**Kick-off: tracked unmanned ground vehicle with a manipulator arm**

Our first users are inspection crews at industrial sites. They want to send a machine, not a person, into a building to look around, pick things up and open doors. We are a start-up and need the first units in their hands soon. Expect their sensors to change from unit to unit. Plan for 40 vehicles a year.

We need an electric tracked vehicle with a six-axis arm, an equipment rack and a sensor tower.

- It climbs public-building stairs: risers up to 170 mm, goings from 250 mm.
- It passes an 800 mm clear doorway and fits, arm folded, in a lift car 1,400 mm deep.
- It keeps up with a walking person at 1 m/s.
- The arm handles 5 kg. It picks this up from the floor 300 mm ahead of the vehicle, and works a door handle 1.0 m up.
- The tool face is ISO 9409-1-50-4-M6.
- The main camera looks out from at least 1.0 m.
- It runs for two hours at an average of 600 W, on 48 V.
- It weighs no more than 220 kg, for the ramp of the crews' van.
- It works outdoors in rain and mud.
- An emergency stop sits between 0.6 and 1.7 m above the floor, and another works by radio. Either one must hold the vehicle still on a stair.
- The battery comes out on site without lifting the vehicle or stripping its equipment.

It must carry the crews' mesh radio (94 × 230 × 290 mm, upright) and laser scanner (114 mm diameter, 116 mm high, three M6 on an 80 mm circle).

We assemble, weld and do light machining in house. Our suppliers cover castings, forgings, mouldings, sheet metal, turned and milled parts, extrusions, printing, rubber, circuit boards and coating.

# The design

**1. The stair sets the length of the track**

A 170 mm riser on a 250 mm going slopes at 34.2°, with step noses √(170² + 250²) = 302 mm apart. To stand on two noses at all times, the ground run must exceed 604 mm. Mine is 705 mm, from under the sprocket to the front road wheel.

I estimate the centre of mass 470 mm ahead of the sprocket axis and 300 mm up. On the stair its plumb line meets the track 470 − 300 × tan 34.2° = 266 mm ahead of the sprocket. That is 36 mm short of the next nose when the last one leaves. The round of the sprocket still bears on the old nose, so the stern sinks about 36²/(2 × 126) = 5 mm, or about 10 mm with the tilt that this adds.

This needs ballast: eight steel bars on the bow, 29 kg in all. Without them the centre lies about 60 mm further back and 12 mm higher, and the shortfall is about 105 mm. As the stern sinks, the centre then moves back faster than the sprocket can catch it, and the vehicle tips over backward.

Front flippers are the alternative. Two more gear motors alone weigh 14.5 kg, and flippers 50 mm wide outside the tracks would leave at most 25 mm a side in the doorway. I take the ballast and accept that the vehicle keeps its nose uphill and comes down in reverse. Driven down nose first it would tip over, so the computer stops forward drive wherever the nose's depth camera sees no floor ahead, except on a climb, which its inertial sensor shows. This is to be tested with mud on the lens. With the arm folded, only 180 − 170 = 10 mm of riser is in hand, so the computer allows stairs only with the arm reached forward, and at a speed, to be tested, from which a stop can't tip the vehicle.

**2. Track drives sized on the stair**

My mass budget is 160 kg, but the first parts sum is about 183 kg, so I size for 190 kg with the load.

- Needed: 190 × 9.81 × sin 34.2° / 2 = 524 N a track. At the cord's 107.5 mm radius this is 56 N m.
- Given: a 2.4 N m motor through 30:1 gives 72 N m before losses. I rate it at 65 N m, with 150 N m peak. The gearbox is rated at 110 N m, so the peak is for short pulls only, and its supplier must confirm it.
- Speed: 3,000 rpm / 30 = 100 rpm, or 1.13 m/s.
- Holding: the 4 N m motor brake gives 120 N m at the sprocket.

Twelve teeth at that radius have a pitch of 56.3 mm, which the 40 track lugs share. On a stair's nose the track may pull on the sprocket with about 5 kN (an estimate to be measured). So the axle housing bolts through a 10 mm pad welded to the 5 mm hull side.

**3. Wheels that follow the noses**

Rigid wheels would throw each nose's shock into the tower. Each side has three trailing arms and a front bogie between two 6 mm lattice plates 60 mm apart. A shock with 17 mm of closing stroke lets a trailing wheel rise about 40 mm. The idler slides 8 mm forward to tension the track and 28 mm back to free it.

**4. A sealed hull that gives up its battery downward**

The hull is a welded aluminium tub: 3 mm folded floor, 5 mm sides and a 12 mm rim under the deck. A 3 mm silicone cord in a 2.3 mm groove seals the deck and both hatches. How warm the computer, drivers and motors get in it is still to be worked out.

The battery holds 48 V × 30 Ah = 1,440 Wh against the 1,200 Wh asked. A deck hatch would mean removing the arm and rack. Instead, the pack goes down on its belly hatch and slides out forward. Pack and hatch are 90 mm high, and the floor ahead of the opening stands about 109 mm up.

An air cushion in each vehicle's kit, 250 × 350 mm and at most 10 mm thick when flat, goes under the hatch from ahead of the nose before any screw comes out. Pumped up, it carries pack and hatch, about 14.4 kg, and a valve at the end of its hose lets them down. Flat, it leaves 109 − 90 − 10 = 9 mm over the pack. The cushion isn't in the model yet.

**5. Two joint sizes in the arm**

Links of 385 and 345 mm do both tasks. For the floor pick-up, shoulder to wrist spans 589 of the 730 mm available. At a door handle's height, 540 mm over the shoulder, the wrist reaches √(730² − 540²) = 491 mm ahead; the nose ends at 361 mm.

At full stretch the load hangs 1.01 m from the shoulder: 5 × 9.81 × 1.01 = 50 N m. I estimate 80 N m more from the arm and gripper, about 130 N m in all. The large joint is rated at 140 N m and 200 N m peak. Its motor gives 2.4 × 100 = 240 N m before losses, and its brake holds 2 × 100 = 200 N m.

Six equal joints would be simpler. But the bought parts of a large joint weigh 3.1 kg against 1.2 kg for a small one. Three large wrists add 5.8 × 9.81 × 0.73 = 42 N m at the shoulder. That makes about 170 N m in all, which exceeds its rating. So the base, shoulder and elbow are large and the wrist is small. Wrist 1 needs under 20 N m and is rated at 24.

Each joint has a hollow strain wave reducer, frameless motor, brake and two encoder rings. The arm's bus runs through the hollow shafts. The gripper's cable stays outside, held on every link, so that a user can change the tool without opening joints.

**6. A tower that can be rearranged**

A welded frame would fix the sensors' places. Sawn slot profile with screwed ends lets each crew move them. The 30 mm posts carry a platform, with 330 mm between its bars and the shelf for the 290 mm radio. The camera's tilt axis is 1.20 m above the floor. A polycarbonate hood covers the rack.

The hood is open at the front and rear, and a fan would draw rain and mud into the arm controller under it. So the controller has a sealed aluminium case and no fan. I put its heat at 50 W: a tenth of its 400 W, and 10 W from the brake chopper. Its sides and top, 0.31 m² at 8 W/m²K, then warm up by 50 / (0.31 × 8) = 20 K. Of the 6.5 kg that I allow for the box, 3.1 kg is its 3 mm sheet.

**7. Stopping**

A button on the tower, 0.95 m up, a second one low on the stern and a radio receiver act on two channels. They cut drive torque and the supply of the brakes, which close by spring.

**Making, at 40 vehicles a year**

- Hull, plates, shelves: laser-cut aluminium sheet, folded where needed. Outlines change without tooling.
- Swing arms: laser-cut S355 plates welded to turned hubs. Bearing seats and the bores for the bushes are finished after welding, which pulls them out of line.
- Joint housings and elbow: sand-cast A356, because they are hollow and branch or bend. At 120 housings of each size a year, a die would stand idle.
- Flanges, tube ends, shafts, pins: turned.
- Arm tubes: drawn 6061, sawn and bonded to their ends.
- Rack and tower bars: 6063 slot profile, sawn, drilled and tapped.
- Joint caps: printed nylon.
- Bought: tracks, shocks, gear motors, reducers, motors, brakes, gripper, battery, electronics and sensors.

**Assembly**

1. Weld and coat the hull, then screw in the ballast. Fit gear motors and axles.
2. Fit the drivers, converter and contactor from above, and the battery from below.
3. Build each side frame on the bench and bolt it on. Fit sprocket and track together, with the idler drawn back and the outer wheel discs off. Tension the track and fit the discs.
4. Build the arm controller, rack and tower posts onto the deck, with the computer under it. Close the deck, then the fuse hatch.
5. Add the shelves, hood, sensor head and nose bracket.
6. Build six joint modules, join them from the base outward, thread the bus and close the caps. Bolt the arm down and tie the cables.

**Check against the brief**

Three tests hold up the release: of the stair guards, of the battery's air cushion and of the sealed arm controller.

| Target | Verdict |
|---|---|
| 170 mm risers | To be tested; I estimate 180 mm with the arm folded, 210 mm with it forward |
| 800 mm doorway | Met: 710 mm over the handles |
| 1,400 mm lift car | Met: about 1,210 mm, tower button to nose bracket |
| 1 m/s | Met: 1.13 m/s at rated motor speed |
| 5 kg | To be tested at full stretch: the static torque is an estimate, about 130 of 140 N m; sum it from weighed parts, and shorten a link if it passes 140 |
| Floor and door handle | Reach met by geometry; the pull on a door to be tested |
| Tool face | Holes, recess and pin met; the rim is 72 mm against the standard's 63 mm, so its end must be turned down |
| Camera at 1.0 m | Met: 1.20 m |
| Two hours at 600 W | Met by a new pack: 1,440 / 600 = 2.4 h. Missed at 80% capacity, the usual end of life: 1.9 h, so the pack must grow or be replaced at 83%; cold and aged packs to be tested |
| 220 kg | Met on the estimate of 183 kg; to be weighed |
| Rain and mud | To be tested, with the arm controller's sealed case |
| Stops | Height met by the tower's button, 0.95 m; the radio stop has its receiver, but no hand transmitter is chosen yet; holding on a stair to be tested |
| Battery removal | 9 mm of clearance on level ground; to be tried with the air cushion |
| Radio and scanner | Met: 330 mm of height for the 290 mm radio, three M6 on an 80 mm circle for the scanner |

Weak spots, of which I accept only the first:

- The ballast is dead weight, and the parts sum is over my own 160 kg budget.
- The large reducer is rated at 87 N m at 2,000 rpm, so constant work at full stretch will shorten its life. At 130 N m this falls to (87 / 130)³ = 30%, so it must be worked out for the crews' duty, or the reducer enlarged.
- The hood is open at the front and rear, so all that stands under it is to be tested in rain and mud, and the arm controller for heat as well. The network switch isn't specified as sealed, and needs a sealed case.
- The belly hatch has 14 screws to reach from below. The 13 kg pack could then drop on a hand, so no screw may come out before the air cushion carries the hatch. This is to be tried.

design.py (build123d, millimetres) builds the pieces and their assembly, and ends with product, the parts list, where each made piece names the folder of its shop programs. Its other words: bodies: what moves as one, the first standing still; joins: how the copies of a body hold; joints: a tree, each at 0 in the pose drawn; stops: copies that meet at the end of a range; loops: pins that close a linkage; couples: gears, screws, belts and cables; followers: pushed along until they touch; rolls: how it runs on the floor; springs: their two ends; cables: drawn only; order: each copy with the way it comes from, and how far; show: about six seconds of the product at work; along: threaded on before the wire is fixed; yearly: how many are made in a year; spec: the ratings, loads, sizes and flows of such a product; drives: what moves each axis; tools: tool points with their payload. Part 1 of 5:

FILE: design.py
"""Tracked UGV with a six-axis arm, an equipment rack and a sensor tower."""
import functools
import math
from collections import namedtuple

from build123d import *

# Sizes are in the hull's frame: x forward from the sprocket axis, y to the left, z up from the sprocket axis.
# Stairs: like every tracked chassis without flippers it keeps its nose uphill, so it climbs forward and comes down in reverse.
# It takes risers to 180 with the arm folded, and to 210 with the arm reached forward.

# ---------------------------------------------------------------- sizes: running gear
HULL_PITCH = 3  # the hull stands nose-up, with the shocks at their sag under its weight
TRACK_Y, TRACK_W = 255, 140  # middle and width of a track
CARCASS, TREAD, CORD = 13, 11, 5.5  # the steel cord lies CORD under the inner face; along it, lugs and teeth have the same pitch
LUGS, LUG_W, LUG_H, LUG_ROOT, LUG_TIP = 40, 34, 13, 34, 24  # drive lugs on the inner face
HORN_Y, HORN_W = 43.5, 10  # a row of guide horns on either side of the lugs, which runs along the inner face of the wheel discs
TREAD_ROOT, TREAD_TIP, TREAD_PHASE = 21, 16, 0.3
TREAD_ROWS = [[(-48, 42), (48, 42)], [(0, 76)]]  # (middle, width): a pair of blocks at the edges and a bar in the middle take turns
SPROCKET_R, SPROCKET_T, SPROCKET_GAP, SPROCKET_EYE = 102, 5, 40, 130
TEETH, TOOTH_BOLT_R, TOOTH_THREAD, GULLET, RING_EYE = 12, 90, 13, [(99, 17), (80, 11)], 150  # the toothed ring between the discs; a gullet's flank as (radius, half width)
COVER_D, COVER_T, COVER_PCD, COVER_SCREWS = 118, 3, 96, 6
AXLE_Z = SPROCKET_R + CARCASS + TREAD  # height of the sprocket axis over the floor
WHEEL_R, APPROACH_R, CARRIER_R, WHEEL_W = 49, 35, 33, 20
HUB_D, HUB_L, AXLE_D, AXLE_L, CAP_D, CAP_T = 38, 96, 15, 128, 32, 5
DISC_PROUD = 0.2  # a disc stands so far past the end of its axle, and its cap clamps it against the bearing
HUB_FLOAT = 0.2  # a hub's seats are so much deeper than its bearings, which only the axle's shoulders locate
FRAME_GAP, FRAME_T, FRAME_PIN_D = 60, 6, 14  # two lattice plates, FRAME_GAP apart
PIN_STUB_D, PIN_PLAY, PIN_THREAD, FLANGED_HEAD = 11, 0.05, 18, (17.8, 1.5)  # the pins stand in reamed holes of both plates
ARM_GAP, ARM_T, ARM_L, BOSS_D, BOSS_L, BUSH_D = 42, 5, 115, 24, 57.4, 16
EYE_R, EYE_ANGLE = 48, 30  # the shock's eye on a trailing arm
PIVOTS = [(243 + 181 * k, -20) for k in range(3)]
BOGIE_PIVOT, BOGIE_L, BOGIE_APPROACH, BOGIE_EYE = (659, -28), 75, (53, 102), (74, 44)  # the first road wheel lies on the bogie's x axis
SHOCK_L, SHOCK_DROOP, SHOCK_BUMP, SHOCK_LEAN, BOGIE_SHOCK_LEAN = 128, 6, 17, 122, 107  # it opens and closes by so much from its length at rest
SPRING_D, SPRING_WIRE, SPRING_FREE, SPRING_SEAT = 34, 5.5, 95.5, 20
CARRIERS = [(120, 94), (430, 99)]
MOUNTS, TIE_PIN = [(216, 29), (419, 49), (626, 8)], (746, 55)
IDLER, IDLER_TRAVEL, SLIDER_X, SLIDER_H = (824, 85), (-8, 28), 649, 34  # the idler goes forward to take up slack, and back to free the track
GUIDES_X, GUIDE_D, ANCHOR_X, ANCHOR_D, STUB_D, BRIDGE_T, JACK_L, LOCK_NUT_L = (672, 735), 12, 608, 25, 10, 8, 100, 30
HANDLE_AT, HANDLE_SPAN, HANDLE_LEG, HANDLE_OUT, HANDLE_D, HANDLE_BEND, HANDLE_TILT, HANDLE_THREAD = (539, 26), 60, 68, 57, 14, 21, 20, 10  # 50 clear for the fingers
LATTICE = [(97, 96, 14), (117, 117, 14), (154, 100, 30), (198, 76, 40), (392, 74, 14), (412, 118, 16), (448, 118, 16), (464, 74, 10), (590, 74, 5),
           (593, 102, 5), (749, 102, 5), (752, 74, 4), (771, 72, 4), (771, 38, 5), (674, 38, 12), (661, 16, 16), (680, -31, 12), (665, -47, 12),
           (594, -38, 14), (578, -10, 8), (564, -8, 6), (546, -20, 10), (526, 9, 8), (464, 9, 5), (422, -52, 16), (382, 8, 5), (275, 7, 5),
           (245, -48, 16), (123, 40, 14), (119, 66, 20)]
WINDOWS = [[(194, 50), (221, 48), (221, 56), (194, 58)], [(176, 27), (192, 15), (197, 22), (181, 33)], [(262, 40), (292, 40), (292, 54), (262, 54)],
           [(344, 33), (350, 33), (350, 57), (344, 57)], [(377, 33), (383, 33), (383, 57), (377, 57)], [(440, 41), (455, 41), (444, 63)],
           [(459, 60), (467, 42), (480, 42), (480, 60)], [(404, 12), (413, -1), (431, -1), (440, 12)], [(528, 20), (534, 20), (534, 33), (528, 33)],
           [(545, 20), (551, 20), (551, 33), (545, 33)]]

# ---------------------------------------------------------------- sizes: hull and track drives
HULL_W, SIDE_T, FLOOR_T, FLOOR_R, FLOOR_Z = 340, 5, 3, 5, -56
FLOOR_PATH = [(80, 160), (-58, 58), (-58, FLOOR_Z), (768, FLOOR_Z), (866, 108), (849, 160)]
HULL_TOP, RIM_T, DECK_T = 165, 12, 4
SIDE_OUTLINE = [(79, HULL_TOP - 1, 8), (-63, 60, 10), (-63, -61, 10), (771, -61, 10), (872, 108, 10), (853, HULL_TOP - 1, 6)]
DECK_X, DECK_Z = (84, 844), HULL_TOP + DECK_T
OPENING_X, OPENING_W, OPENING_R, HEAD_ROOM = (124, 812), 236, 14, 5  # in the rim under the deck
CORD_D, GROOVE_W, GROOVE_DEPTH, GROOVE_OUT = 3, 4, 2.3, 4.5  # a seal in its groove, which runs so far outside the rim's opening
HATCH_T, HATCH_ROOM, HATCH_R, HATCH_SEAL_OUT, HATCH_SCREWS_OUT, HATCH_LAP, CLINCH_HOLE = 4, 3, 6, 3.5, 11, 19, 6.4  # the battery's hatch in the belly and the fuses' in the deck
DECK_SCREWS = [(x, y) for x in (100, 240, 380, 500, 660, 828) for y in (-156, 156)]
POST_D, CROSSBAR_D, CROSSBAR_THREAD = 30, 22, 26
SPIGOT_D, SPIGOT_L, SPIGOT_HOLE = 14, 2.8, 14.3  # posts and spacers stand in the lattice plates
BULKHEAD_T, BULKHEAD_BEAM = 20, (34, 62)  # it ties the front mounts together over the battery
WEIGHT_BAR, WEIGHT_FOOT, WEIGHT_MITRE = (90, 40), (14, 185), 42  # steel bars on the bow, along its slope, hold the nose down on stairs
WEIGHTS, WEIGHT_PITCH, WEIGHT_SCREWS, WEIGHT_THREAD = 8, 40.5, (100, 160), 16
SHAFT_D, SHAFT_COLLAR, SHAFT_ENDS, KEY_W, KEY_H, KEY_SUNK = 25, (-30, -20), (-175, 14.5), 8, 7, 4  # from the track's middle outward; keys DIN 6885 A
KEYS, KEY_PRESS, CLIP_AT = [(-145, 50), (-3, 32)], 0.02, -89  # keyseats P9
AXLE_HOUSING_D, AXLE_FLANGE_D, AXLE_FLANGE_T, AXLE_PCD, AXLE_BEARINGS = 62, 100, 10, 82, (-89, -46)
AXLE_PAD, AXLE_PAD_T = [(-57, -55), (100, -55), (100, 95), (-3, 95), (-57, 56)], 10  # welded on under the axle's flange, it spreads the track's pull into the hull
AXLE_SEAT = HULL_W / 2 + AXLE_PAD_T - TRACK_Y  # the pad's face, from the track's middle
HUB_SEAT, HUB_PILOT, HUB_FLANGE_T, KEYWAY = 15, 60, 12, 3.3
DOWEL_D, DOWEL_L, DOWEL_PLAY, HUB_DOWEL_DEPTH = 6, 12, 0.1, 7.5  # two dowels under the cover carry the torque from hub to sprocket
MOTOR_TILT, GEARBOX_L, MOTOR_OFFSET, MOTOR_FACE, MOTOR_L, MOTOR_SQUARE, MOTOR_PCD = 22, 96, 50, 115, 170, 80, 90
GEAR_RATIO = 30
Unit = namedtuple("Unit", "at size screws")  # a bought box: middle of its base, its sizes, the pitch of its four screws
BATTERY, BATTERY_STEP = Unit((562, 0), (356, 280, 86), (300, 220)), (30, 22)  # flat enough to slide out under the nose; its terminals stand on a step at the rear
DRIVER, DRIVER_Y = Unit((295, 0), (130, 110, 42), (110, 90)), 100
CONTACTOR = Unit((150, 42), (66, 60, 62), (52, 46))
CONVERTER = Unit((150, -58), (90, 130, 36), (70, 110))
COMPUTER = Unit((671, 0), (140, 230, 75), (120, 180))  # it hangs under the deck
FUSE_BAY = Unit((530, 0), (92, 186), None)  # the power board and the main fuse hang under a hatch in the deck
MAIN_FUSE = Unit((0, -73), (88, 40, 34), (70, 24))  # on that hatch
POWER_BOARD, POWER_BOARD_RISE, BOARD_T = Unit((0, 23), (92, 140, 1.6), (82, 130)), 12, 1.6  # on that hatch
STERN_HOLES = {"isolator": (72, -42, 22.3), "stop": (118, 0, 22.3), "charge": (72, 42, 22.3), "vent": (118, 42, 12.3), "arm supply": (72, 0, 20.3),
               "supply": (30, -54, 20.3), "data": (30, -18, 20.3), "tower": (30, 18, 20.3), "arm stop": (30, 54, 20.3)}  # down the slope, across, size
POWER_PLUGS = {"battery": (-30, -58), "converter": (0, -58), "computer": (36, -46), "switch": (36, -29), "stop": (36, -10), "tower": (34, 8), "coil": (36, 26), "arm": (36, 44),
               "right": (-20, 58), "left": (2, 58)}  # on the power board

# ---------------------------------------------------------------- sizes: arm
# A joint module lies along z, its output toward +z, its reducer's seat on z = 0 and its port toward +x. Depths are measured back from the seat.
Reducer = namedtuple("Reducer", "size flange_d flange_t pcd screws screw body depth face output_d output_pcd output_screws output_screw shaft input_d input_pcd bore grams")
Motor = namedtuple("Motor", "d stack ends gap_d bore seat torque peak grams")
Brake = namedtuple("Brake", "d length pcd screw bolt torque grams")
Plugs = namedtuple("Plugs", "motor bus brake")  # the angles of a joint board's sockets
Module = namedtuple("Module", "name d length cap port_z port_d port_face socket socket_l port_screw port_bolt screw_in shoulder floor hollow reducer motor brake "
                              "step shield_t web bearing stem bore tube rear way shield_screw shield_pcd post_pcd posts ring board_d cord notch plug_r plugs")
LARGE = Module(name="Large", d=120, length=100, cap=40, port_z=50, port_d=96, port_face=70, socket=80, socket_l=18, port_screw=6, port_bolt=16, screw_in=8.5,
               shoulder=24, floor=29, hollow=68,
               reducer=Reducer(25, 114, 9, 102, 8, 4, 90, 27.5, 21, 76, 57, 8, 5, 35, 42, 35.5, 29, (1400, 420, 200)),
               motor=Motor(85, 23, 5.5, 63, 51, 60, 2.4, 6.7, (290, 170, 190)), brake=Brake(76, 17, 67, 4, 25, 2, (380, 28, 17)),
               step=63, shield_t=15, web=8, bearing="6805", stem=28, bore=20, tube=(14, 16), rear=110, way=(49, 10), shield_screw=(5, 25), shield_pcd=96,
               post_pcd=90, posts=(25, 30), ring=36, board_d=100, cord=2, notch=(47.5, -5, 5, 16), plug_r=43.5, plugs=Plugs(-32, 27, 46))
SMALL = Module(name="Small", d=82, length=69, cap=37, port_z=33, port_d=64, port_face=49, socket=54, socket_l=12, port_screw=4, port_bolt=10, screw_in=6,
               shoulder=23, floor=27, hollow=44,
               reducer=Reducer(17, 80, 7, 72, 6, 3, 64, 28.5, 20, 54, 35, 6, 4, 24, 32, 25.5, 19, (560, 190, 100)),
               motor=Motor(60, 10, 4.5, 43, 33, 52, 0.5, 1.4, (65, 50, 55)), brake=Brake(52, 13, 45, 3, 20, 0.6, (140, 8, 9)),
               step=55, shield_t=11, web=6, bearing="6802", stem=17.5, bore=12, tube=(8, 10), rear=75, way=(33, 8), shield_screw=(3, 16), shield_pcd=66,
               post_pcd=63, posts=(20, 15), ring=30, board_d=72, cord=1.5, notch=(32.5, -41, 31, 12), plug_r=30.5, plugs=Plugs(-10, 24, -39))
JOINT_RATIO, INPUT_OUT, AIR_GAP, RING_T, HUB_RING_T, RING_GAP, LIP, CAP_WALL, BOSS_GAP, SKIRT_T = 100, 6, 0.6, 4, 5, 1.4, 1.5, 2.5, 0.65, 1.9
CAP_WASHER = (3.2, 7, 0.8)  # rubber, squeezed to BOSS_GAP between a pillar and the cap, where it seals the screw's hole
SQUEEZE, SEAL_FROM, SOCKET_LEAD = 0.23, 0.65, 0.8  # of an O-ring; where its groove begins on a spigot, in cords; the chamfer that lets it in
PORT_ANGLES, POST_ANGLES, SHIELD_ANGLES, BRAKE_ANGLES = (45, 90, 135, 225, 270, 315), (60, 180, 300), (80, 140, 220, 280), (90, 210, 330)
PLUG_H, BOARD_NOTCH = 10, (42, 20)  # a large board has its sockets under the cap, and the leads come up through its notch; a small one stands clear of its housing and has them beneath
LOOP_ANGLE, LOOP_INSET, BUS_D = 140, 11, {"Large": 6, "Small": 4}  # the socket on top of a board, for the cable from the wire tube
PEG_D, PEG_PITCH, PEG_BACK, PEGS = 3, 4.7, 4.6, {"Large": 1, "Small": 2}  # the pegs of that socket, a right-angle Micro-Fit 3.0, behind its mouth
STRAPS, TOOL_CABLE_D = {"Large": (122, 262), "Small": (112, 250)}, 7  # along the upper arm and the forearm
STRAP, TIE = (20, 1.5), (4.8, 1.3)  # width and thickness
SKIRT_TIES, SKIRT_TIE_Z = {"wrist 1": 100, "wrist 2": 90}, 15  # where the cable is tied to the flanges of the wrist
CLIP, CLIP_T, PLATE_CLIP, BARREL_CLIP = 20, 3, (616, 80), -75  # on the arm plate, and so far round the base from its port
HOOK_TAPE, TAPE_AT, TAPE_LEAN = (50, 12, 2), (175, -76), 35  # the strip of hook tape on the base: its sizes, and its angle and depth on the barrel
PIN_D, PIN_L = 4, 6  # a pin through each bond clocks a tube's end
BLEND = {"Large": 6, "Small": 3.5}
UPPER_ARM, FOREARM = 385, 345
POSE = {"base": -7, "upper arm": 128.5, "forearm": -17.5, "wrist": 15}  # the turn of the base, and each link's angle over the deck
TUBES = {"Large": (86, 3, 24, 30), "Small": (64, 3, 3, 26)}  # diameter, wall, the collar of its end, and the bonded length
BOND_LINE = 0.15  # of epoxy round a tube's end, in the bore of a drawn tube to EN 754-7
ELBOW_SOCKET, ELBOW_HOLLOW, ELBOW_COLLAR, ELBOW_AXIS, ELBOW_FACE = 104, 90, 17, 53, 80
ELBOW_ROWS = [(0, 60, 17, 120, 98), (45, 62, 20, 100, 90), (90, 68, 21, 64, 48)]  # tilt, the inner corner's x and z, outside and inside diameter
FOOT_D, FOOT_T, FOOT_PCD, FOOT_H, FOOT_ANGLES = 170, 12, 146, 37, (30, 150, 210, 330)
FOOT_DOWEL_ANGLES, FOOT_DOWEL_DEPTH, DRAIN_D, DRAINS = (90, 270), 7, 5, 4
TOOL_D, TOOL_FACE, TOOL_PCD, TOOL_RECESS, TOOL_PIN, TOOL_PIN_DEPTH = 72, 45, 50, 31.5, 6, 7  # ISO 9409-1-50-4-M6
COUPLING_T, GRIPPER_SCREWS, GRIPPER_BODY, GRIPPER_RAIL = 10, (60, 20), (50, 70, 117), 96
JAW_T, JAW_Y, JAW_STROKE, JAW_SCREWS_Z = 6, 14, 12, (123, 131)
JAW_OUTLINE = [(-9, 118, 2), (9, 118, 2), (12, 136, 3), (70, 126, 3), (76, 166, 3), (-17, 180, 3), (-23, 140, 3), (-11, 138, 3)]
PAD_L, PAD_H, PAD_T = 80, 16, 2
WRIST_CAMERA, WRIST_CAMERA_AT, WRIST_CAMERA_SCREWS = (62, 60), (-80, -51), [(0, -18), (0, 18)]
WRIST_CAMERA_WAY = -10  # its cable, off its axis

# ---------------------------------------------------------------- sizes: rack, tower and sensors
BAR, SLIM_BAR, BAR_Y = 30, 20, 135  # slot profiles 30 x 30 slot 8 and 20 x 20 slot 6
SLOTS = {BAR: [(4.1, 15.5), (4.1, 12.8), (8.25, 12.8), (8.25, 10), (4.25, 6)], SLIM_BAR: [(3.1, 10.5), (3.1, 8.2), (5.5, 8.2), (5.5, 6.6), (2.9, 4)]}
END_THREAD = {BAR: 8, SLIM_BAR: 6}
BRACKET_T, BRACKET_R, PLATE_T, PLATE_R, PLATFORM_T, SHELF_T, HOOD_T = 5, 7.5, 4, 6, 2, 2, 1.5
CORE_D, CORE_PITCH = 4.2, 23.2  # the hollows in the corners of the larger profile
GUSSET, GUSSET_W, GUSSET_HOLE = 50, 18, 32
ARM_BAR_X, ARM_PLATE_X, ARM_PLATE_T, ARM_BOLTS_X = (535, 803), (512, 780), 12, (590, 675, 760)
ARM_AT, ARM_PLATE_Z = (690, 0), DECK_Z + BAR + ARM_PLATE_T
ARM_PLATE_BAY = (602, 119)  # the plate is open over the fuse hatch
TOWER_X, PLATFORM_Z, PLATFORM_X, SHELF_Z, SHELF_X = 105, 846, (-90, 185), 499, -85
RACK_X, RACK_TOP, RACK_TIE_Z = 450, 460, 425
POST_LEAD_D, POST_LEAD_Y, POST_TIES_Z = 5, 6, (255, 365)  # leads are tied to the lips of the rack's front posts, out of the shoulder's sweep
PLATFORM_TOP, SHELF_TOP = PLATFORM_Z + BAR + PLATFORM_T, SHELF_Z + BAR / 2 + SHELF_T
TOWER_STOP_Z, STOP_PLATE_W, STOP_SCREWS_Y = 827, 70, (-22, 22)  # the second stop button, 0.95 m over the floor
PLATFORM_SCREWS = [(x, y) for x in (-45, 55, 145) for y in (-BAR_Y, BAR_Y)]
SHELF_SCREWS = [(x, y) for x in (-50, 70) for y in (-BAR_Y, BAR_Y)]
RACK_SCREWS_X = (160, 400)
CONTROLLER = Unit((289, 0), (286, 236, 236), (302, 180))  # its screws stand in two flanges
CONTROLLER_PLUGS = {"bus": (1, 0), "tool": (1, 50), "supply": (-1, 0), "stop": (-1, 54)}  # at its front or rear end, and across
RADIO = Unit((-38, 0), (94, 230, 290), (60, 180))
RECEIVER = Unit((52, 0), (66, 200, 250), (40, 160))
SWITCH = Unit((230, 0), (150, 200, 110), (120, 170))
HOOD_PATH, HOOD_R, HOOD_HEM, SKIRT_Z = [(127, 664), (268, 664), (346, 530), (402, 526), (434, 472)], 12, 420, (232, 434)
MAST_AT, MAST_TOP, RAIL_X, RAIL_Z, RAIL_POST_X = (125, -BAR), 1140, (4, 255), 943, 170
CANOPY_PATH, CANOPY_W = [(-92, -32), (-20, 0), (22, 0), (56, -20)], 70
LIDAR_X, LIDAR_Z, LIDAR_D, LIDAR_H, LIDAR_WINDOW, LIDAR_PCD = 314, 808, 114, 116, (24, 78), 80
PTZ_X, PTZ_NECK, PTZ_TILT_Z, PTZ_HEAD, PTZ_AHEAD, PTZ_SEAM, PTZ_SCREWS_X = 255, 40, 104, (94, 92, 78), 15, -4, (226, 246)
ROUTER, MAST_CAMERA = Unit((36, 0), (60, 62, 30), (40, 44)), Unit((24, 0), (24, 44, 24), (12, 30))  # along their wings of the canopy
TOWER_TIE_Z, LIDAR_SHELF_W, LIDAR_SCREWS_Y = 700, 100, (-35, 35)
ANTENNAS = {"Long antenna": (120, -100), "Rod antenna": (38, -100), "Whip antenna": (128, 62), "Tall rod antenna": (131, 100)}
NOSE_PATH, NOSE_W, NOSE_SCREWS = [(800, DECK_Z), (905, DECK_Z), (962, 70), (1040, 70)], 110, [(828, -40), (828, 40)]
NOSE_CAMERA = Unit((1012, 0), (44, 100, 34), (24, 80))
HEADLAMP = Unit((880, 0), (30, 70, 26), (16, 50))
SPEAKER = Unit((550, -248), (56, 56, 152), (40, 40))  # on a wing of the arm plate, clear of the shoulder

# ---------------------------------------------------------------- sketches and features that many pieces share
PITCH = {3: 0.5, 4: 0.7, 5: 0.8, 6: 1.0, 8: 1.25, 10: 1.5}
TAP_DRILL = {3: 2.5, 4: 3.3, 5: 4.2, 6: 5.0, 8: 6.8, 10: 8.5}
CLEAR = {3: 3.4, 4: 4.5, 5: 5.5, 6: 6.6, 8: 9.0, 10: 11.0}
SUNK_HEAD = 2.24  # ISO 10642: head diameter over thread diameter
UP, DOWN = (Align.CENTER, Align.CENTER, Align.MIN), (Align.CENTER, Align.CENTER, Align.MAX)
FLIP = Rot(180, 0, 0)


def polar(r, angle, about=(0, 0)):
    return about[0] + r * math.cos(math.radians(angle)), about[1] + r * math.sin(math.radians(angle))


def ring_of(pcd, count, start=0):
    return [polar(pcd / 2, start + 360 * k / count) for k in range(count)]


def corners(pitch, about=(0, 0)):
    return [(about[0] + i * pitch[0] / 2, about[1] + j * pitch[1] / 2) for i in (-1, 1) for j in (-1, 1)]


def heading(a, b):
    return math.degrees(math.atan2(b[1] - a[1], b[0] - a[0]))


def turned_by(point, angle, about):
    return polar(math.hypot(*point), heading((0, 0), point) + angle, about)


def half_section(*points):
    """Half of a round piece: corners (radius, z), or (radius, z, chamfer)."""
    path = []
    for before, here, after in zip((points[-1], *points), points, (*points[1:], points[0])):
        if len(here) == 2:
            path.append(here)
        else:
            path += [polar(here[2], heading(here, other), here) for other in (before, after)]
    with BuildSketch(Plane.XZ) as section:
        Polygon(*path, align=None)
    return section.sketch


def rounded_wire(points, closed=True):
    """Straight lines through corners (x, y) or (x, y, radius), with an arc at each radius."""
    edges, ends = [], []
    for k, here in enumerate(points):
        if len(here) == 2 or not here[2]:
            ends.append((here[:2], here[:2]))
            continue
        a, b = heading(here, points[k - 1]), heading(here, points[(k + 1) % len(points)])
        half = ((b - a + 180) % 360 - 180) / 2
        reach = here[2] / math.tan(math.radians(abs(half)))
        ends.append((polar(reach, a, here), polar(reach, b, here)))
        edges.append(Edge.make_three_point_arc(ends[-1][0], polar(here[2] / math.sin(math.radians(abs(half))) - here[2], a + half, here), ends[-1][1]))
    pairs = zip(ends, ends[1:] + ends[:1] * closed)
    return Wire(edges + [Edge.make_line(a[1], b[0]) for a, b in pairs])


def upward(wire):
    face = Face(wire)
    return face if face.normal_at().Z > 0 else -face


def outline(points, radius=0):
    return upward(rounded_wire([p if len(p) == 3 else (*p, radius) for p in points]))


def wraps(circles):
    """A taut band anticlockwise round circles (x, y, r): on each, the angles at which it arrives and leaves."""
    leaves = [heading(a, b) - math.degrees(math.acos((a[2] - b[2]) / math.dist(a[:2], b[:2]))) for a, b in zip(circles, circles[1:] + circles[:1])]
    return [(c, leaves[k - 1], leaves[k - 1] + (leaves[k] - leaves[k - 1] + 1e-6) % 360 - 1e-6) for k, c in enumerate(circles)]


def band(circles, grow=0):
    edges, arcs = [], wraps(circles)
    for (c, start, end), (after, _, _) in zip(arcs, arcs[1:] + arcs[:1]):
        if end - start > 0.01:
            edges.append(Edge.make_three_point_arc(*(polar(c[2] + grow, a, c) for a in (start, (start + end) / 2, end))))
        edges.append(Edge.make_line(polar(c[2] + grow, end, c), polar(after[2] + grow, end, after)))
    return upward(Wire(edges))


def folded(path, t, radius):
    """The section, in XZ, of a strip that is folded along path; the metal lies to the left of the path."""
    under, over = [path[0]], [polar(t, heading(*path[:2]) + 90, path[0])]
    for before, here, after in zip(path, path[1:], path[2:]):
        turn = (heading(here, after) - heading(before, here) + 180) % 360 - 180
        under.append((*here, radius + t * (turn > 0)))
        over.append((*polar(t / math.cos(math.radians(turn / 2)), heading(before, here) + 90 + turn / 2, here), radius + t * (turn < 0)))
    return Plane.XZ * upward(rounded_wire(under + [path[-1], polar(t, heading(*path[-2:]) + 90, path[-1])] + over[::-1]))


def on_fold(path, k, along, y=0, t=0):
    """A place on leg k of a folded strip, t over its underside, with z square to the leg."""
    angle = heading(path[k], path[k + 1])
    return Pos(path[k][0], y, path[k][1]) * Rot(0, -angle, 0) * Pos(along, 0, t)


def across(at, y, out=-1, angle=0):
    """At (x, z) of the side view and at y, with z toward out (1: left, -1: right) and x turned up by angle."""
    return Pos(at[0], y, at[1]) * Rot(0, -angle, 0) * Rot(-90 * out, 0, 0)


def at_height(points, z, flip=False):
    return [Pos(x, y, z) * (FLIP if flip else Location()) for x, y in points]


def drilled(d, depth):
    Cylinder(d / 2, depth, align=DOWN, mode=Mode.SUBTRACT)


def tapped(d, depth):
    """A blind thread, and the core hole that runs on under it."""
    drilled(d, depth)
    drilled(TAP_DRILL[d], depth + 3 * PITCH[d])


def sunk(d, depth):
    """Clearance hole and countersink for an ISO 10642 screw."""
    drilled(CLEAR[d], depth)
    with Locations((0, 0, 0.5)):
        Cone(CLEAR[d] / 2, SUNK_HEAD * d / 2 + 0.5, (SUNK_HEAD * d - CLEAR[d]) / 2 + 0.5, align=DOWN, mode=Mode.SUBTRACT)


def female(d, places, depth, way=-1):
    """The tapped holes of a bought unit: from places (x, y, z), along z."""
    return [{"male": False, "d": d, "pitch": PITCH[d], "from": list(p), "to": [p[0], p[1], p[2] + way * depth]} for p in places]


def male(d, pitch, top, bottom):
    return [{"male": True, "d": d, "pitch": pitch, "from": [0, 0, top], "to": [0, 0, bottom]}]


def make_sleeve(bore, outside, length, edge=0.5):
    with BuildPart() as sleeve:
        revolve(half_section((bore / 2, 0), (outside / 2, 0, edge), (outside / 2, length, edge), (bore / 2, length)), Axis.Z)
    return sleeve.part


def make_tapped_rod(d, length, thread, depth):
    """A round bar about its middle, tapped at both ends."""
    with BuildPart() as rod:
        revolve(half_section((0, -length / 2), (d / 2, -length / 2, 0.6), (d / 2, length / 2, 0.6), (0, length / 2)), Axis.Z)
        with Locations(Pos(0, 0, length / 2), FLIP * Pos(0, 0, length / 2)):
            tapped(thread, depth)
    return rod.part


# ---------------------------------------------------------------- standard parts
SOCKET = {3: 2.5, 4: 3, 5: 4, 6: 5, 8: 6, 10: 8}
CAP_HEAD = {3: 5.5, 4: 7, 5: 8.5, 6: 10, 8: 13, 10: 16}
BUTTON_HEAD = {3: 5.7, 4: 7.6, 5: 9.5, 6: 10.5, 8: 14, 10: 17.5}
BEARINGS = {"6002": (15, 32, 9, 20.4), "6005": (25, 47, 12, 32), "6802": (15, 24, 5, 17.9), "6805": (25, 37, 7, 28.8), "3005": (25, 47, 16, 32)}  # bore, outside, width, inner ring
WASHERS = {4: (4.3, 12, 1.6), 6: (6.4, 17, 3), 8: (8.4, 21, 4)}  # DIN 7349: bore, outside, thickness
SEAT_PRESS = 0.01  # a bearing's seat, M7


def make_screw(standard, d, length):
    tip = min(0.12 * d, 0.6)
    top, head, key = {"ISO4762": (d, [(d / 2, 0), (CAP_HEAD[d] / 2, 0), (CAP_HEAD[d] / 2, d, d / 10)], SOCKET[d]),
                      "ISO7380": (0.55 * d, [(d / 2, 0), (BUTTON_HEAD[d] / 2, 0), (BUTTON_HEAD[d] / 2, 0.1 * d), (0.38 * BUTTON_HEAD[d], 0.37 * d), (0.23 * BUTTON_HEAD[d], 0.55 * d)], 0.62 * d),
                      "ISO10642": (0, [(d / 2, (1 - SUNK_HEAD) * d / 2), (SUNK_HEAD * d / 2, 0)], 0.64 * d),
                      "ISO4017": (0, [(d / 2, 0)], 1.6 * d)}[standard]
    with BuildPart() as screw:
        revolve(half_section((0, -length), (d / 2, -length, tip), *head, (0, top)), Axis.Z)
        with BuildSketch(Plane.XY.offset(top)):
            RegularPolygon(key / 2, 6, major_radius=False)
        if standard == "ISO4017":
            extrude(amount=0.64 * d)
        else:
            extrude(amount=-0.4 * d, mode=Mode.SUBTRACT)
    return screw.part


def make_flanged_screw(d, length):
    with BuildPart() as screw:
        add(make_screw("ISO7380", d, length))
        Cylinder(FLANGED_HEAD[0] / 2, FLANGED_HEAD[1], align=UP)
    return screw.part


def make_dowel(d, length):
    with BuildPart() as dowel:
        revolve(half_section((0, 0), (d / 2, 0, 0.4), (d / 2, length, 0.4), (0, length)), Axis.Z)
    return dowel.part


def make_inner_ring(number):
    bore, _, width, inner = BEARINGS[number]
    return make_sleeve(bore, inner, width, 0.1)


def make_outer_ring(number):
    _, outside, width, inner = BEARINGS[number]
    with BuildPart() as ring:  # with its balls and seals, which lie just under the faces
        land = outside / 2 - (inner - BEARINGS[number][0]) / 2
        revolve(half_section((inner / 2 + 0.05, 0.3), (land, 0.3), (land, 0), (outside / 2, 0, 0.3), (outside / 2, width, 0.3), (land, width), (land, width - 0.3), (inner / 2 + 0.05, width - 0.3)), Axis.Z)
    return ring.part


def make_standoff(length):
    with BuildPart() as standoff:
        with BuildSketch():
            RegularPolygon(5.5 / 2, 6, major_radius=False)
        extrude(amount=length)
        Cylinder(1.5, 6, align=DOWN)
        with Locations((0, 0, length)):
            drilled(3, 7)
    return standoff.part


def make_panel_nut(d, flats, height):
    with BuildPart() as nut:
        with BuildSketch():
            RegularPolygon(flats / 2, 6, major_radius=False)
            Circle(d / 2, mode=Mode.SUBTRACT)
        extrude(amount=height)
    return nut.part


def make_box_unit(unit, thread, edge=3):
    """The case of a bought unit, with four tapped holes in its base."""
    with BuildPart() as case:
        Box(*unit.size, align=UP)
        fillet(case.edges().filter_by(Axis.Z), edge)
        with Locations(*[Pos(*p) * FLIP for p in corners(unit.screws)]):
            drilled(thread, 2.5 * thread)
    return case.part


def base_threads(unit, thread):
    return female(thread, [(*p, 0) for p in corners(unit.screws)], 2.5 * thread, 1)


# ---------------------------------------------------------------- running gear: where the wheels stand
def wheel_angle(pivot, length, forward=False):
    """The direction of a swing arm whose wheel stands on the ground run of the track."""
    drop = AXLE_Z + turned_by(pivot, HULL_PITCH, (0, 0))[1] - WHEEL_R - CARCASS - TREAD
    angle = math.degrees(math.asin(drop / length))
    return (-angle if forward else 180 + angle) - HULL_PITCH


Swing = namedtuple("Swing", "pivot angle wheels eye top")
SWINGS = []
for pivot in PIVOTS:
    angle = wheel_angle(pivot, ARM_L)
    eye = polar(EYE_R, angle + EYE_ANGLE, pivot)
    SWINGS.append(Swing(pivot, angle, [(*polar(ARM_L, angle, pivot), WHEEL_R)], eye, polar(SHOCK_L, SHOCK_LEAN, eye)))
angle = wheel_angle(BOGIE_PIVOT, BOGIE_L, forward=True)
eye = turned_by(BOGIE_EYE, angle, BOGIE_PIVOT)
SWINGS.append(Swing(BOGIE_PIVOT, angle, [(*polar(BOGIE_L, angle, BOGIE_PIVOT), WHEEL_R), (*turned_by(BOGIE_APPROACH, angle, BOGIE_PIVOT), APPROACH_R)], eye, polar(SHOCK_L, BOGIE_SHOCK_LEAN, eye)))
TRACK_ROUND = [(0, 0, SPROCKET_R), *SWINGS[-1].wheels, (*IDLER, WHEEL_R), *[(*c, CARRIER_R) for c in CARRIERS[::-1]]]
FRAME_PINS = [s.pivot for s in SWINGS] + [s.top for s in SWINGS] + CARRIERS + [TIE_PIN]
HANDLE_FEET = [polar(side * HANDLE_SPAN / 2, HANDLE_TILT + 90, HANDLE_AT) for side in (1, -1)]


def swing_turn(swing, closed):
    """The turn of a swing arm that closes its shock by so much."""
    arm, reach = math.dist(swing.pivot, swing.eye), math.dist(swing.pivot, swing.top)
    opening = lambda length: math.degrees(math.acos((arm ** 2 + reach ** 2 - length ** 2) / (2 * arm * reach)))
    return round(opening(SHOCK_L) - opening(SHOCK_L - closed), 2)


def along_track(count, phase):
    """Evenly spaced places on the track's inner face, with y pointing outward; the first lies behind the sprocket."""
    arcs, legs = wraps(TRACK_ROUND), []
    for (c, start, end), (after, _, _) in zip(arcs, arcs[1:] + arcs[:1]):
        legs.append((math.radians(end - start) * (c[2] + CORD), c, start, True))
        legs.append((math.dist(polar(c[2], end, c), polar(after[2], end, after)), c, end, False))
    total, places = sum(leg[0] for leg in legs), []
    first = math.radians((180 - arcs[0][1]) % 360) * (SPROCKET_R + CORD)
    for k in range(count):
        s = (first + (k + phase) * total / count) % total
        for length, c, angle, curved in legs:
            if s <= length:
                angle += math.degrees(s / (c[2] + CORD)) * curved
                places.append(Location(polar(s * (not curved), angle + 90, polar(c[2], angle, c)), angle - 90))
                break
            s -= length
    return places


# ---------------------------------------------------------------- running gear: pieces
def make_track():
    with BuildPart() as track:
        with BuildSketch():
            add(band(TRACK_ROUND, CARCASS))
            add(band(TRACK_ROUND), mode=Mode.SUBTRACT)
        extrude(amount=TRACK_W / 2, both=True)
        lug = outline([(-LUG_ROOT / 2, 3), (-LUG_ROOT / 2, 0), (-LUG_TIP / 2, -LUG_H), (LUG_TIP / 2, -LUG_H), (LUG_ROOT / 2, 0), (LUG_ROOT / 2, 3)])
        bar = outline([(-TREAD_ROOT / 2, CARCASS - 3), (TREAD_ROOT / 2, CARCASS - 3), (TREAD_TIP / 2, CARCASS + TREAD), (-TREAD_TIP / 2, CARCASS + TREAD)])
        rows = [(0, LUG_W), (-HORN_Y, HORN_W), (HORN_Y, HORN_W)]
        blocks = [Solid.extrude(place * Pos(0, 0, y - wide / 2) * lug, (0, 0, wide)) for place in along_track(LUGS, 0) for y, wide in rows]
        for k, place in enumerate(along_track(2 * LUGS, TREAD_PHASE)):
            blocks += [Solid.extrude(place * Pos(0, 0, y - wide / 2) * bar, (0, 0, wide)) for y, wide in TREAD_ROWS[k % 2]]
        add(blocks)
    return track.part


def make_lattice_plate():
    with BuildPart() as plate:
        with BuildSketch():
            add(outline(LATTICE))
            add([outline(window, 1.5) for window in WINDOWS], mode=Mode.SUBTRACT)
            for places, d in ((FRAME_PINS, PIN_STUB_D), (MOUNTS, SPIGOT_HOLE), (HANDLE_FEET, CLEAR[6]), ([(x, IDLER[1]) for x in (*GUIDES_X, ANCHOR_X)], STUB_D + 0.3)):
                with Locations(*places):
                    Circle(d / 2, mode=Mode.SUBTRACT)
        extrude(amount=FRAME_T)
    return plate.part


def make_frame_pin():
    r, stub, shoulder = (FRAME_PIN_D - PIN_PLAY) / 2, (PIN_STUB_D - PIN_PLAY) / 2, FRAME_GAP / 2
    end = shoulder + FRAME_T - 0.5
    with BuildPart() as pin:
        revolve(half_section((0, -end), (stub, -end, 0.4), (stub, -shoulder), (r, -shoulder, 0.3), (r, shoulder, 0.3), (stub, shoulder), (stub, end, 0.4), (0, end)), Axis.Z)
        with Locations(Pos(0, 0, end), FLIP * Pos(0, 0, end)):
            tapped(8, PIN_THREAD)
    return pin.part


SHOCK_PIN_L = ARM_GAP + 2 * ARM_T + 0.2  # right through both plates of the arm


def make_shock_pin():
    return make_tapped_rod(FRAME_PIN_D - PIN_PLAY, SHOCK_PIN_L, 8, PIN_THREAD)


def make_spigot_sleeve(d, length, back):
    """A sleeve for an M10 screw, with a spigot at each end; its shoulder stands on z = 0."""
    bore, spigot, front = CLEAR[10] / 2, SPIGOT_D / 2, length + SPIGOT_L
    with BuildPart() as sleeve:
        revolve(half_section((bore, -back), (spigot, -back, 0.5), (spigot, 0), (d / 2, 0, 0.5), (d / 2, length, 0.5), (spigot, length), (spigot, front, 0.5), (bore, front)), Axis.Z)
    return sleeve.part


def make_frame_spacer():
    return make_spigot_sleeve(22, FRAME_GAP, SPIGOT_L)


def make_frame_post():
    return make_spigot_sleeve(POST_D, TRACK_Y - FRAME_GAP / 2 - FRAME_T - HULL_W / 2, SIDE_T - 0.5)


def make_stub_pin(d):
    """A pin whose stubs stand in both lattice plates."""
    end = FRAME_GAP / 2 + FRAME_T - 0.5
    shoulder = FRAME_GAP / 2 - 0.1
    with BuildPart() as pin:
        revolve(half_section((0, -end), (STUB_D / 2, -end, 0.5), (STUB_D / 2, -shoulder), (d / 2, -shoulder, 0.2), (d / 2, shoulder, 0.2), (STUB_D / 2, shoulder), (STUB_D / 2, end, 0.5), (0, end)), Axis.Z)
    return pin.part


def make_guide_pin():
    return make_stub_pin(GUIDE_D)


def make_tension_anchor():
    with BuildPart() as anchor:
        add(make_stub_pin(ANCHOR_D))
        with Locations(Rot(0, 90, 0)):
            Cylinder(5, ANCHOR_D, mode=Mode.SUBTRACT)  # M10 for the jacking screw
    return anchor.part


def make_swing_plate():
    eye = polar(EYE_R, EYE_ANGLE)
    with BuildPart() as plate:
        with BuildSketch():
            add(band([(0, 0, BOSS_D / 2 + ARM_T), (ARM_L, 0, HUB_D / 2 + ARM_T), (*eye, 13)]))
            for place, d in (((0, 0), BOSS_D + 0.2), ((ARM_L, 0), HUB_D + 0.2), (eye, FRAME_PIN_D)):
                with Locations(place):
                    Circle(d / 2, mode=Mode.SUBTRACT)
        extrude(amount=ARM_T)
    return plate.part


def make_bogie_plate():
    rim = HUB_D / 2 + ARM_T
    with BuildPart() as plate:
        with BuildSketch():
            add(band([(0, 0, BOSS_D / 2 + ARM_T), (BOGIE_L, 0, rim), (*BOGIE_EYE, 16)]))
            add(band([(BOGIE_L, 0, rim), (*BOGIE_APPROACH, rim)]))
            for place, d in (((0, 0), BOSS_D + 0.2), ((BOGIE_L, 0), HUB_D + 0.2), (BOGIE_APPROACH, HUB_D + 0.2), (BOGIE_EYE, FRAME_PIN_D)):
                with Locations(place):
                    Circle(d / 2, mode=Mode.SUBTRACT)
        extrude(amount=ARM_T)
    return plate.part


def make_slider_plate():
    back, half = SLIDER_X - IDLER[0], SLIDER_H / 2
    with BuildPart() as plate:
        with BuildSketch():
            add(outline([(back, -half, 2), (0, -half), (0, half), (back, half, 2)]))
            Circle(HUB_D / 2 + ARM_T)
            Circle(HUB_D / 2 + 0.1, mode=Mode.SUBTRACT)
            with Locations(*[(x - IDLER[0] + sum(IDLER_TRAVEL) / 2, 0) for x in GUIDES_X]):
                SlotCenterToCenter(IDLER_TRAVEL[1] - IDLER_TRAVEL[0], GUIDE_D + 0.3, mode=Mode.SUBTRACT)
        extrude(amount=ARM_T)
    return plate.part


def make_slider_bridge():
    with BuildPart() as bridge:
        with BuildSketch():
            RectangleRounded(SLIDER_H - 4, FRAME_GAP - 1 - 2 * ARM_T, 1)
        extrude(amount=BRIDGE_T)
    return bridge.part


def make_wheel_hub(stock=0):
    """stock: what is left in the bearing seats until the arm is welded."""
    _, seat, width, _ = BEARINGS["6002"]
    end, r, floor = HUB_L / 2, (seat - SEAT_PRESS) / 2 - stock, HUB_L / 2 - width - HUB_FLOAT
    with BuildPart() as hub:
        revolve(half_section((r, -end, 0.5 + stock), (HUB_D / 2, -end, 0.5), (HUB_D / 2, end, 0.5), (r, end, 0.5 + stock), (r, floor), (14.5, floor), (14.5, -floor), (r, -floor)), Axis.Z)
    return hub.part


def make_pivot_boss(stock=0):
    """stock: what is left in the bore until the arm is welded."""
    end, r = BOSS_L / 2, BUSH_D / 2 - stock
    with BuildPart() as boss:
        revolve(half_section((r, -end, 0.4 + stock), (BOSS_D / 2, -end, 0.4), (BOSS_D / 2, end, 0.4), (r, end, 0.4 + stock)), Axis.Z)
    return boss.part


def make_pivot_bush():
    bore, r = FRAME_PIN_D / 2 + 0.03, BUSH_D / 2 + 0.02
    with BuildPart() as bush:
        revolve(half_section((bore, -11), (r, -11, 0.5), (r, 0), (11, 0), (11, 1), (bore, 1)), Axis.Z)
    return bush.part


def make_wheel_axle():
    end, shoulder, r = AXLE_L / 2, HUB_L / 2 - BEARINGS["6002"][2], AXLE_D / 2 + 0.005  # k5
    stub, seat = AXLE_D / 2 - 0.03, HUB_L / 2
    with BuildPart() as axle:
        half = [(9.5, shoulder, 0.4), (r, shoulder), (r, seat), (stub, seat + 0.5), (stub, end, 0.6), (0, end)]
        revolve(half_section(*[(x, -z, *edge) for x, z, *edge in half[::-1]], *half), Axis.Z)
        with Locations(Pos(0, 0, end), FLIP * Pos(0, 0, end)):
            tapped(8, 16)
    return axle.part


def make_wheel_disc(r):
    face, seat, bore = WHEEL_W + 2, (AXLE_L - HUB_L) / 2 + DISC_PROUD, AXLE_D / 2
    with BuildPart() as disc:
        revolve(half_section((bore, 0, 0.5), (10, 0), (10, 2), (r, 2, 2), (r, face, 2), (r - 6, face), (r - 8, face - 2), (r / 2 + 2, face - 2), (r / 2, seat), (bore, seat)), Axis.Z)
    return disc.part


def make_road_wheel():
    return make_wheel_disc(WHEEL_R)


def make_approach_wheel():
    return make_wheel_disc(APPROACH_R)


def make_hub_cap():
    return make_sleeve(CLEAR[8], CAP_D, CAP_T, 0.8)


def make_carrier_roller():
    end, waist, bore = FRAME_GAP / 2 - 0.5, LUG_W / 2 + 2, FRAME_PIN_D / 2 + 0.1
    with BuildPart() as roller:  # the drive lugs pass through its waist
        revolve(half_section((bore, -end, 0.5), (CARRIER_R, -end, 1), (CARRIER_R, -waist), (CARRIER_R - LUG_H - 1.5, -waist), (CARRIER_R - LUG_H - 1.5, waist), (CARRIER_R, waist), (CARRIER_R, end, 1), (bore, end, 0.5)), Axis.Z)
    return roller.part


def make_shock_eye(width):
    with BuildPart() as eye:
        with Locations(Rot(90, 0, 0)):
            Cylinder(9, width)
            Cylinder(12, 18)
        Cylinder(8, SPRING_SEAT - 5, align=DOWN)
        with Locations((0, 0, 5 - SPRING_SEAT)):
            Cylinder(SPRING_D / 2 + 1, 5, align=DOWN)
        with Locations(Rot(90, 0, 0)):
            Cylinder(FRAME_PIN_D / 2, width, mode=Mode.SUBTRACT)
    return eye.part


def make_shock_body():
    with BuildPart() as body:
        add(make_shock_eye(FRAME_GAP - 1))
        revolve(half_section((0, -SPRING_SEAT), (10.5, -SPRING_SEAT), (10.5, -78), (4.05, -78), (4.05, -70), (8.05, -70), (8.05, -30), (0, -30)), Axis.Z)
    return body.part


def make_shock_rod():
    buffer, piston = SHOCK_L - 78 - SHOCK_BUMP, 70 - SHOCK_DROOP - SHOCK_L
    with BuildPart() as rod:  # from its own eye; the buffer meets the damper tube
        add(make_shock_eye(ARM_GAP - 1))
        revolve(half_section((0, -SPRING_SEAT), (10, -SPRING_SEAT), (10, -buffer, 1), (4, -buffer), (4, piston), (8, piston), (8, piston - 8), (0, piston - 8)), Axis.Z)
    return rod.part


def make_shock_spring():
    return make_sleeve(SPRING_D - 2 * SPRING_WIRE, SPRING_D, SHOCK_L - 2 * SPRING_SEAT, 0.5)


def make_handle():
    half, r, out = HANDLE_SPAN / 2, HANDLE_BEND, HANDLE_OUT
    with BuildPart() as handle:
        with BuildLine():
            for y in (-half, half):
                FilletPolyline((0, y, 0), (0, y, out), (HANDLE_LEG, y, out), radius=r)
            ThreePointArc((HANDLE_LEG, -half, out), (HANDLE_LEG + half, 0, out), (HANDLE_LEG, half, out))
        with BuildSketch():
            with Locations((0, -half)):
                Circle(HANDLE_D / 2)
        sweep()
        with Locations(*[Pos(0, y) * FLIP for y in (-half, half)]):
            tapped(6, HANDLE_THREAD)
    return handle.part


# ---------------------------------------------------------------- sprocket and drive
TOOTH_BOLTS, HUB_DOWELS = ring_of(2 * TOOTH_BOLT_R, TEETH, 180 / TEETH), ring_of(COVER_PCD, 2, 180 / COVER_SCREWS)


def make_sprocket_disc(eye, holes):
    with BuildPart() as disc:
        with BuildSketch():
            Circle(SPROCKET_R)
            Circle(eye / 2, mode=Mode.SUBTRACT)
            for places, d in holes:
                with Locations(*places):
                    Circle(d / 2, mode=Mode.SUBTRACT)
        extrude(amount=SPROCKET_T)
    return disc.part


def make_outer_sprocket_disc():
    return make_sprocket_disc(HUB_PILOT + 0.3, [(TOOTH_BOLTS, CLEAR[8]), (ring_of(COVER_PCD, COVER_SCREWS), CLEAR[6]), (HUB_DOWELS, DOWEL_D + DOWEL_PLAY)])


def make_inner_sprocket_disc():
    return make_sprocket_disc(SPROCKET_EYE, [(TOOTH_BOLTS[::2], CLEAR[8])])


def make_sprocket():
    (top, wide), (root, narrow) = GULLET
    with BuildPart() as ring:
        with BuildSketch():
            Circle(SPROCKET_R)
            Circle(RING_EYE / 2, mode=Mode.SUBTRACT)
            gullet = outline([(2 * top - root, narrow - 2 * wide), (2 * top - root, 2 * wide - narrow), (root, narrow, 8), (root, -narrow, 8)])
            with PolarLocations(0, TEETH):
                add(gullet, mode=Mode.SUBTRACT)
        extrude(amount=SPROCKET_GAP / 2, both=True)
        with Locations(*at_height(TOOTH_BOLTS, SPROCKET_GAP / 2), *at_height(TOOTH_BOLTS[::2], -SPROCKET_GAP / 2, flip=True)):
            tapped(8, TOOTH_THREAD)
    return ring.part


def make_sprocket_cover():
    with BuildPart() as cover:
        Cylinder(COVER_D / 2, COVER_T, align=UP)
        with PolarLocations(COVER_PCD / 2, COVER_SCREWS):
            Hole(CLEAR[6] / 2)
    return cover.part


def make_sprocket_hub():
    face, bore, back = SPROCKET_GAP / 2, SHAFT_D / 2 + 0.01, SHAFT_COLLAR[1]
    with BuildPart() as hub:
        revolve(half_section((bore, back, 0.5), (25, back, 1), (25, face - HUB_FLANGE_T), (COVER_D / 2 - 1, face - HUB_FLANGE_T, 1), (COVER_D / 2 - 1, face, 0.5), (HUB_PILOT / 2, face),
                             (HUB_PILOT / 2, face + SPROCKET_T - 0.5, 0.5), (20, face + SPROCKET_T - 0.5), (20, HUB_SEAT), (bore, HUB_SEAT)), Axis.Z)
        with Locations((0, 0, back)):
            Box(SHAFT_D / 2 + KEYWAY, KEY_W, HUB_SEAT - back, align=(Align.MIN, Align.CENTER, Align.MIN), mode=Mode.SUBTRACT)
        with Locations((0, 0, face)), PolarLocations(COVER_PCD / 2, COVER_SCREWS):
            drilled(6, HUB_FLANGE_T)
        with Locations(*at_height(HUB_DOWELS, face)):
            drilled(DOWEL_D, HUB_DOWEL_DEPTH)
    return hub.part


def make_drive_shaft():
    r, (inner, outer) = SHAFT_D / 2, SHAFT_ENDS
    with BuildPart() as shaft:
        revolve(half_section((0, inner), (r, inner, 1), (r, CLIP_AT - 1.3), (11.95, CLIP_AT - 1.3), (11.95, CLIP_AT), (r, CLIP_AT), (r, SHAFT_COLLAR[0]), (15, SHAFT_COLLAR[0], 0.5),
                             (15, SHAFT_COLLAR[1], 1), (r, SHAFT_COLLAR[1]), (r, outer, 0.6), (0, outer)), Axis.Z)  # groove DIN 471
        with BuildSketch(Plane.YZ.offset(r - KEY_SUNK)):
            for z, length in KEYS:
                with Locations((0, z)):
                    SlotOverall(length, KEY_W - KEY_PRESS, rotation=90)
        extrude(amount=KEY_H, mode=Mode.SUBTRACT)
        with Locations((0, 0, outer)):
            tapped(8, 16)
    return shaft.part


def make_key(length):
    with BuildPart() as key:
        with BuildSketch():
            SlotOverall(length, KEY_W)
        extrude(amount=KEY_H)
    return key.part


def make_circlip():
    with BuildPart() as clip:
        with BuildSketch():
            with Locations((0.6, 0)):
                Circle(14.6)
            with Locations((-13.5, 0)):
                RectangleRounded(6, 11, 2)
            Circle(11.95, mode=Mode.SUBTRACT)
            Rectangle(20, 2, align=(Align.MAX, Align.CENTER), mode=Mode.SUBTRACT)
        extrude(amount=1.2)
    return clip.part


def make_shaft_seal():
    with BuildPart() as seal:
        revolve(half_section((23.6, 0), (23.6, 7, 0.5), (15.6, 7), (14.95, 3), (14.95, 2), (17, 2), (17.5, 5), (21.5, 5), (21.5, 0)), Axis.Z)
    return seal.part


def make_axle_housing():
    wall, seat, width = AXLE_SEAT, (BEARINGS["6005"][1] - SEAT_PRESS) / 2, BEARINGS["6005"][2]
    back, front, r = wall - AXLE_PAD_T - SIDE_T - 3, SHAFT_COLLAR[0] + 9, AXLE_HOUSING_D / 2
    with BuildPart() as housing:
        revolve(half_section((seat, back, 0.6), (r - 0.02, back, 0.6), (r - 0.02, wall), (AXLE_FLANGE_D / 2, wall, 0.5), (AXLE_FLANGE_D / 2, wall + AXLE_FLANGE_T, 1), (r, wall + AXLE_FLANGE_T), (r, front, 1),
                             (seat, front, 0.8), (seat, AXLE_BEARINGS[1]), (20.5, AXLE_BEARINGS[1]), (20.5, AXLE_BEARINGS[0] + width + 0.2), (seat, AXLE_BEARINGS[0] + width + 0.2)), Axis.Z)
        with Locations((0, 0, wall + AXLE_FLANGE_T)), PolarLocations(AXLE_PCD / 2, 4, 45):
            drilled(CLEAR[8], AXLE_FLANGE_T)
    return housing.part


INPUT = Pos(0, 0, -MOTOR_OFFSET) * Rot(0, 90, 0)  # the motor's axis in the gearbox

def make_gearbox_housing():
    with BuildPart() as housing:
        Cylinder(AXLE_FLANGE_D / 2, GEARBOX_L, align=DOWN)
        chamfer(housing.edges().filter_by(GeomType.CIRCLE), 2)
        with Locations(INPUT):
            Cylinder(36, MOTOR_FACE, align=UP)
        with Locations(INPUT * Pos(0, 0, MOTOR_FACE)):
            Box(MOTOR_SQUARE, MOTOR_SQUARE, 14, align=DOWN)
            drilled(70, 4)
            drilled(28.2, MOTOR_FACE)
            with Locations((0, 0, -11.8)):
                drilled(32.2, MOTOR_FACE - 11.8)
            with PolarLocations(MOTOR_PCD / 2, 4, 45):
                drilled(5, 14)
        drilled(AXLE_HOUSING_D, 4)
        drilled(36, GEARBOX_L - 3)
        with Locations((0, 0, -7.8)):
            drilled(40.2, GEARBOX_L - 10.8)
        with PolarLocations(AXLE_PCD / 2, 4, 45):
            drilled(8, 18)
    return housing.part


def make_gearbox_output():
    with BuildPart() as output:
        with BuildSketch(Plane.XY.offset(-8)):
            Circle(20)
            Circle(SHAFT_D / 2 + 0.01, mode=Mode.SUBTRACT)
            Rectangle(SHAFT_D / 2 + KEYWAY, KEY_W, align=(Align.MIN, Align.CENTER), mode=Mode.SUBTRACT)
        extrude(amount=11.2 - GEARBOX_L)
    return output.part


def make_gearbox_input():
    with BuildPart() as pinion:
        revolve(half_section((0, 20.5), (16, 20.5, 1), (16, MOTOR_FACE - 12), (14, MOTOR_FACE - 12), (14, MOTOR_FACE - 5), (9.51, MOTOR_FACE - 5, 0.5), (9.51, MOTOR_FACE - 37), (0, MOTOR_FACE - 37)), Axis.Z)
        with Locations((0, 0, MOTOR_FACE - 37)):
            Box(12.3, 6, 32, align=(Align.MIN, Align.CENTER, Align.MIN), mode=Mode.SUBTRACT)  # keyway DIN 6885
    return pinion.part


def make_drive_motor():
    with BuildPart() as motor:  # 80 square flange, 70 spigot, 90 bolt circle; brake and encoder under the rear cover
        revolve(half_section((0, MOTOR_L), (35, MOTOR_L, 2), (35, 142), (38, 142, 1), (38, 108), (37, 107), (38, 106), (38, 0), (34.98, 0), (34.98, -3), (9.6, -3), (9.6, 14), (22.5, 14),
                             (22.5, 100), (7.6, 100), (7.6, 118), (30.5, 118), (30.5, 124.4), (7.6, 124.4), (7.6, 160), (0, 160)), Axis.Z)
        with BuildSketch():
            RectangleRounded(MOTOR_SQUARE, MOTOR_SQUARE, 5)
            Circle(30, mode=Mode.SUBTRACT)
            with PolarLocations(MOTOR_PCD / 2, 4, 45):
                Circle(CLEAR[5] / 2, mode=Mode.SUBTRACT)
        extrude(amount=10)
        with Locations((36, 0, 92), (33, 0, 154)):
            Box(16, 22, 20)
    return motor.part


def make_drive_motor_rotor():
    with BuildPart() as rotor:
        revolve(half_section((0, -35), (9.5, -35, 0.6), (9.5, 14.2), (22, 14.2), (22, 99.8), (7.5, 99.8), (7.5, 118.2), (30, 118.2), (30, 124.2), (7.5, 124.2), (7.5, 158), (0, 158)), Axis.Z)
        with BuildSketch(Plane.YZ):  # its key, DIN 6885 A 6 x 6 x 25
            with Locations((0, -20)):
                SlotOverall(25, 6, rotation=90)
        extrude(amount=12)
    return rotor.part


# ---------------------------------------------------------------- hull
INSIDE_W = HULL_W - 2 * SIDE_T
FLOOR_TOP = FLOOR_Z + FLOOR_T
FLOOR_UNITS = [*[("Track driver", DRIVER._replace(at=(DRIVER.at[0], y)), 4) for y in (-DRIVER_Y, DRIVER_Y)], ("Converter", CONVERTER, 4), ("Contactor", CONTACTOR, 4)]
WEIGHT_PLACES = [on_fold(FLOOR_PATH, 3, 0, WEIGHT_PITCH * (k - (WEIGHTS - 1) / 2), FLOOR_T) for k in range(WEIGHTS)]
POSTS = [(TOWER_X, y, BAR) for y in (-BAR_Y, BAR_Y)] + [(RACK_X, y, SLIM_BAR) for y in (-BAR_Y, BAR_Y)]
ARM_BOLTS = [(x, y) for x in ARM_BOLTS_X for y in (-BAR_Y, BAR_Y)]
RIM_X = [polar(FLOOR_T, heading(*leg) + 90, end)[0] for leg, end in ((FLOOR_PATH[:2], FLOOR_PATH[0]), (FLOOR_PATH[-2:], FLOOR_PATH[-1]))]  # from the stern plate to the bow plate
Loop = namedtuple("Loop", "at long wide radius")  # the middle line of a seal
DECK_SEAL = Loop((sum(OPENING_X) / 2, 0), OPENING_X[1] - OPENING_X[0] + 2 * GROOVE_OUT, OPENING_W + 2 * GROOVE_OUT, OPENING_R + GROOVE_OUT)


def round_unit(unit, out):
    """The outline that runs so far outside the opening through which a unit leaves the hull."""
    return Loop((0, 0), *[side + 2 * (HATCH_ROOM + out) for side in unit.size[:2]], HATCH_R + out)


def hatch_screws(unit, about=(0, 0)):
    _, long, wide, _ = round_unit(unit, HATCH_SCREWS_OUT)
    columns, rows = math.ceil(long / 110), math.ceil(wide / 110)
    return [(about[0] + long * (i / columns - 0.5), about[1] + wide * (j / rows - 0.5)) for i in range(columns + 1) for j in range(rows + 1) if i % columns == 0 or j % rows == 0]


def hatchway(unit):
    """The opening for a unit, and round it the holes of the clinch nuts."""
    with BuildSketch() as opening:
        with Locations(unit.at):
            RectangleRounded(*round_unit(unit, 0)[1:])
        with Locations(*hatch_screws(unit, unit.at)):
            Circle(CLINCH_HOLE / 2)
    return opening.sketch


def groove(loop, z):
    with BuildSketch(Plane.XY.offset(z)) as ring:
        with Locations(loop.at):
            for out, mode in ((GROOVE_W / 2, Mode.ADD), (-GROOVE_W / 2, Mode.SUBTRACT)):
                RectangleRounded(loop.long + 2 * out, loop.wide + 2 * out, loop.radius + out, mode=mode)
    return ring.sketch


def make_seal_cord(loop):
    line = RectangleRounded(loop.long, loop.wide, loop.radius).wire()
    with BuildPart() as cord:
        with BuildSketch(Plane(line @ 0, z_dir=line % 0)):
            Circle(CORD_D / 2)
        sweep(path=line)
    return cord.part


def stern(name):
    """The place of a fitting on the sloping stern, with z pointing outward."""
    return on_fold(FLOOR_PATH, 0, *STERN_HOLES[name][:2]) * FLIP


def axle_holes():
    """The bore for an axle housing, and round it the holes of its screws."""
    with BuildSketch() as holes:
        Circle(AXLE_HOUSING_D / 2 + 0.15)
        with PolarLocations(AXLE_PCD / 2, 4, 45 + MOTOR_TILT):
            Circle(CLEAR[8] / 2)
    return holes.sketch
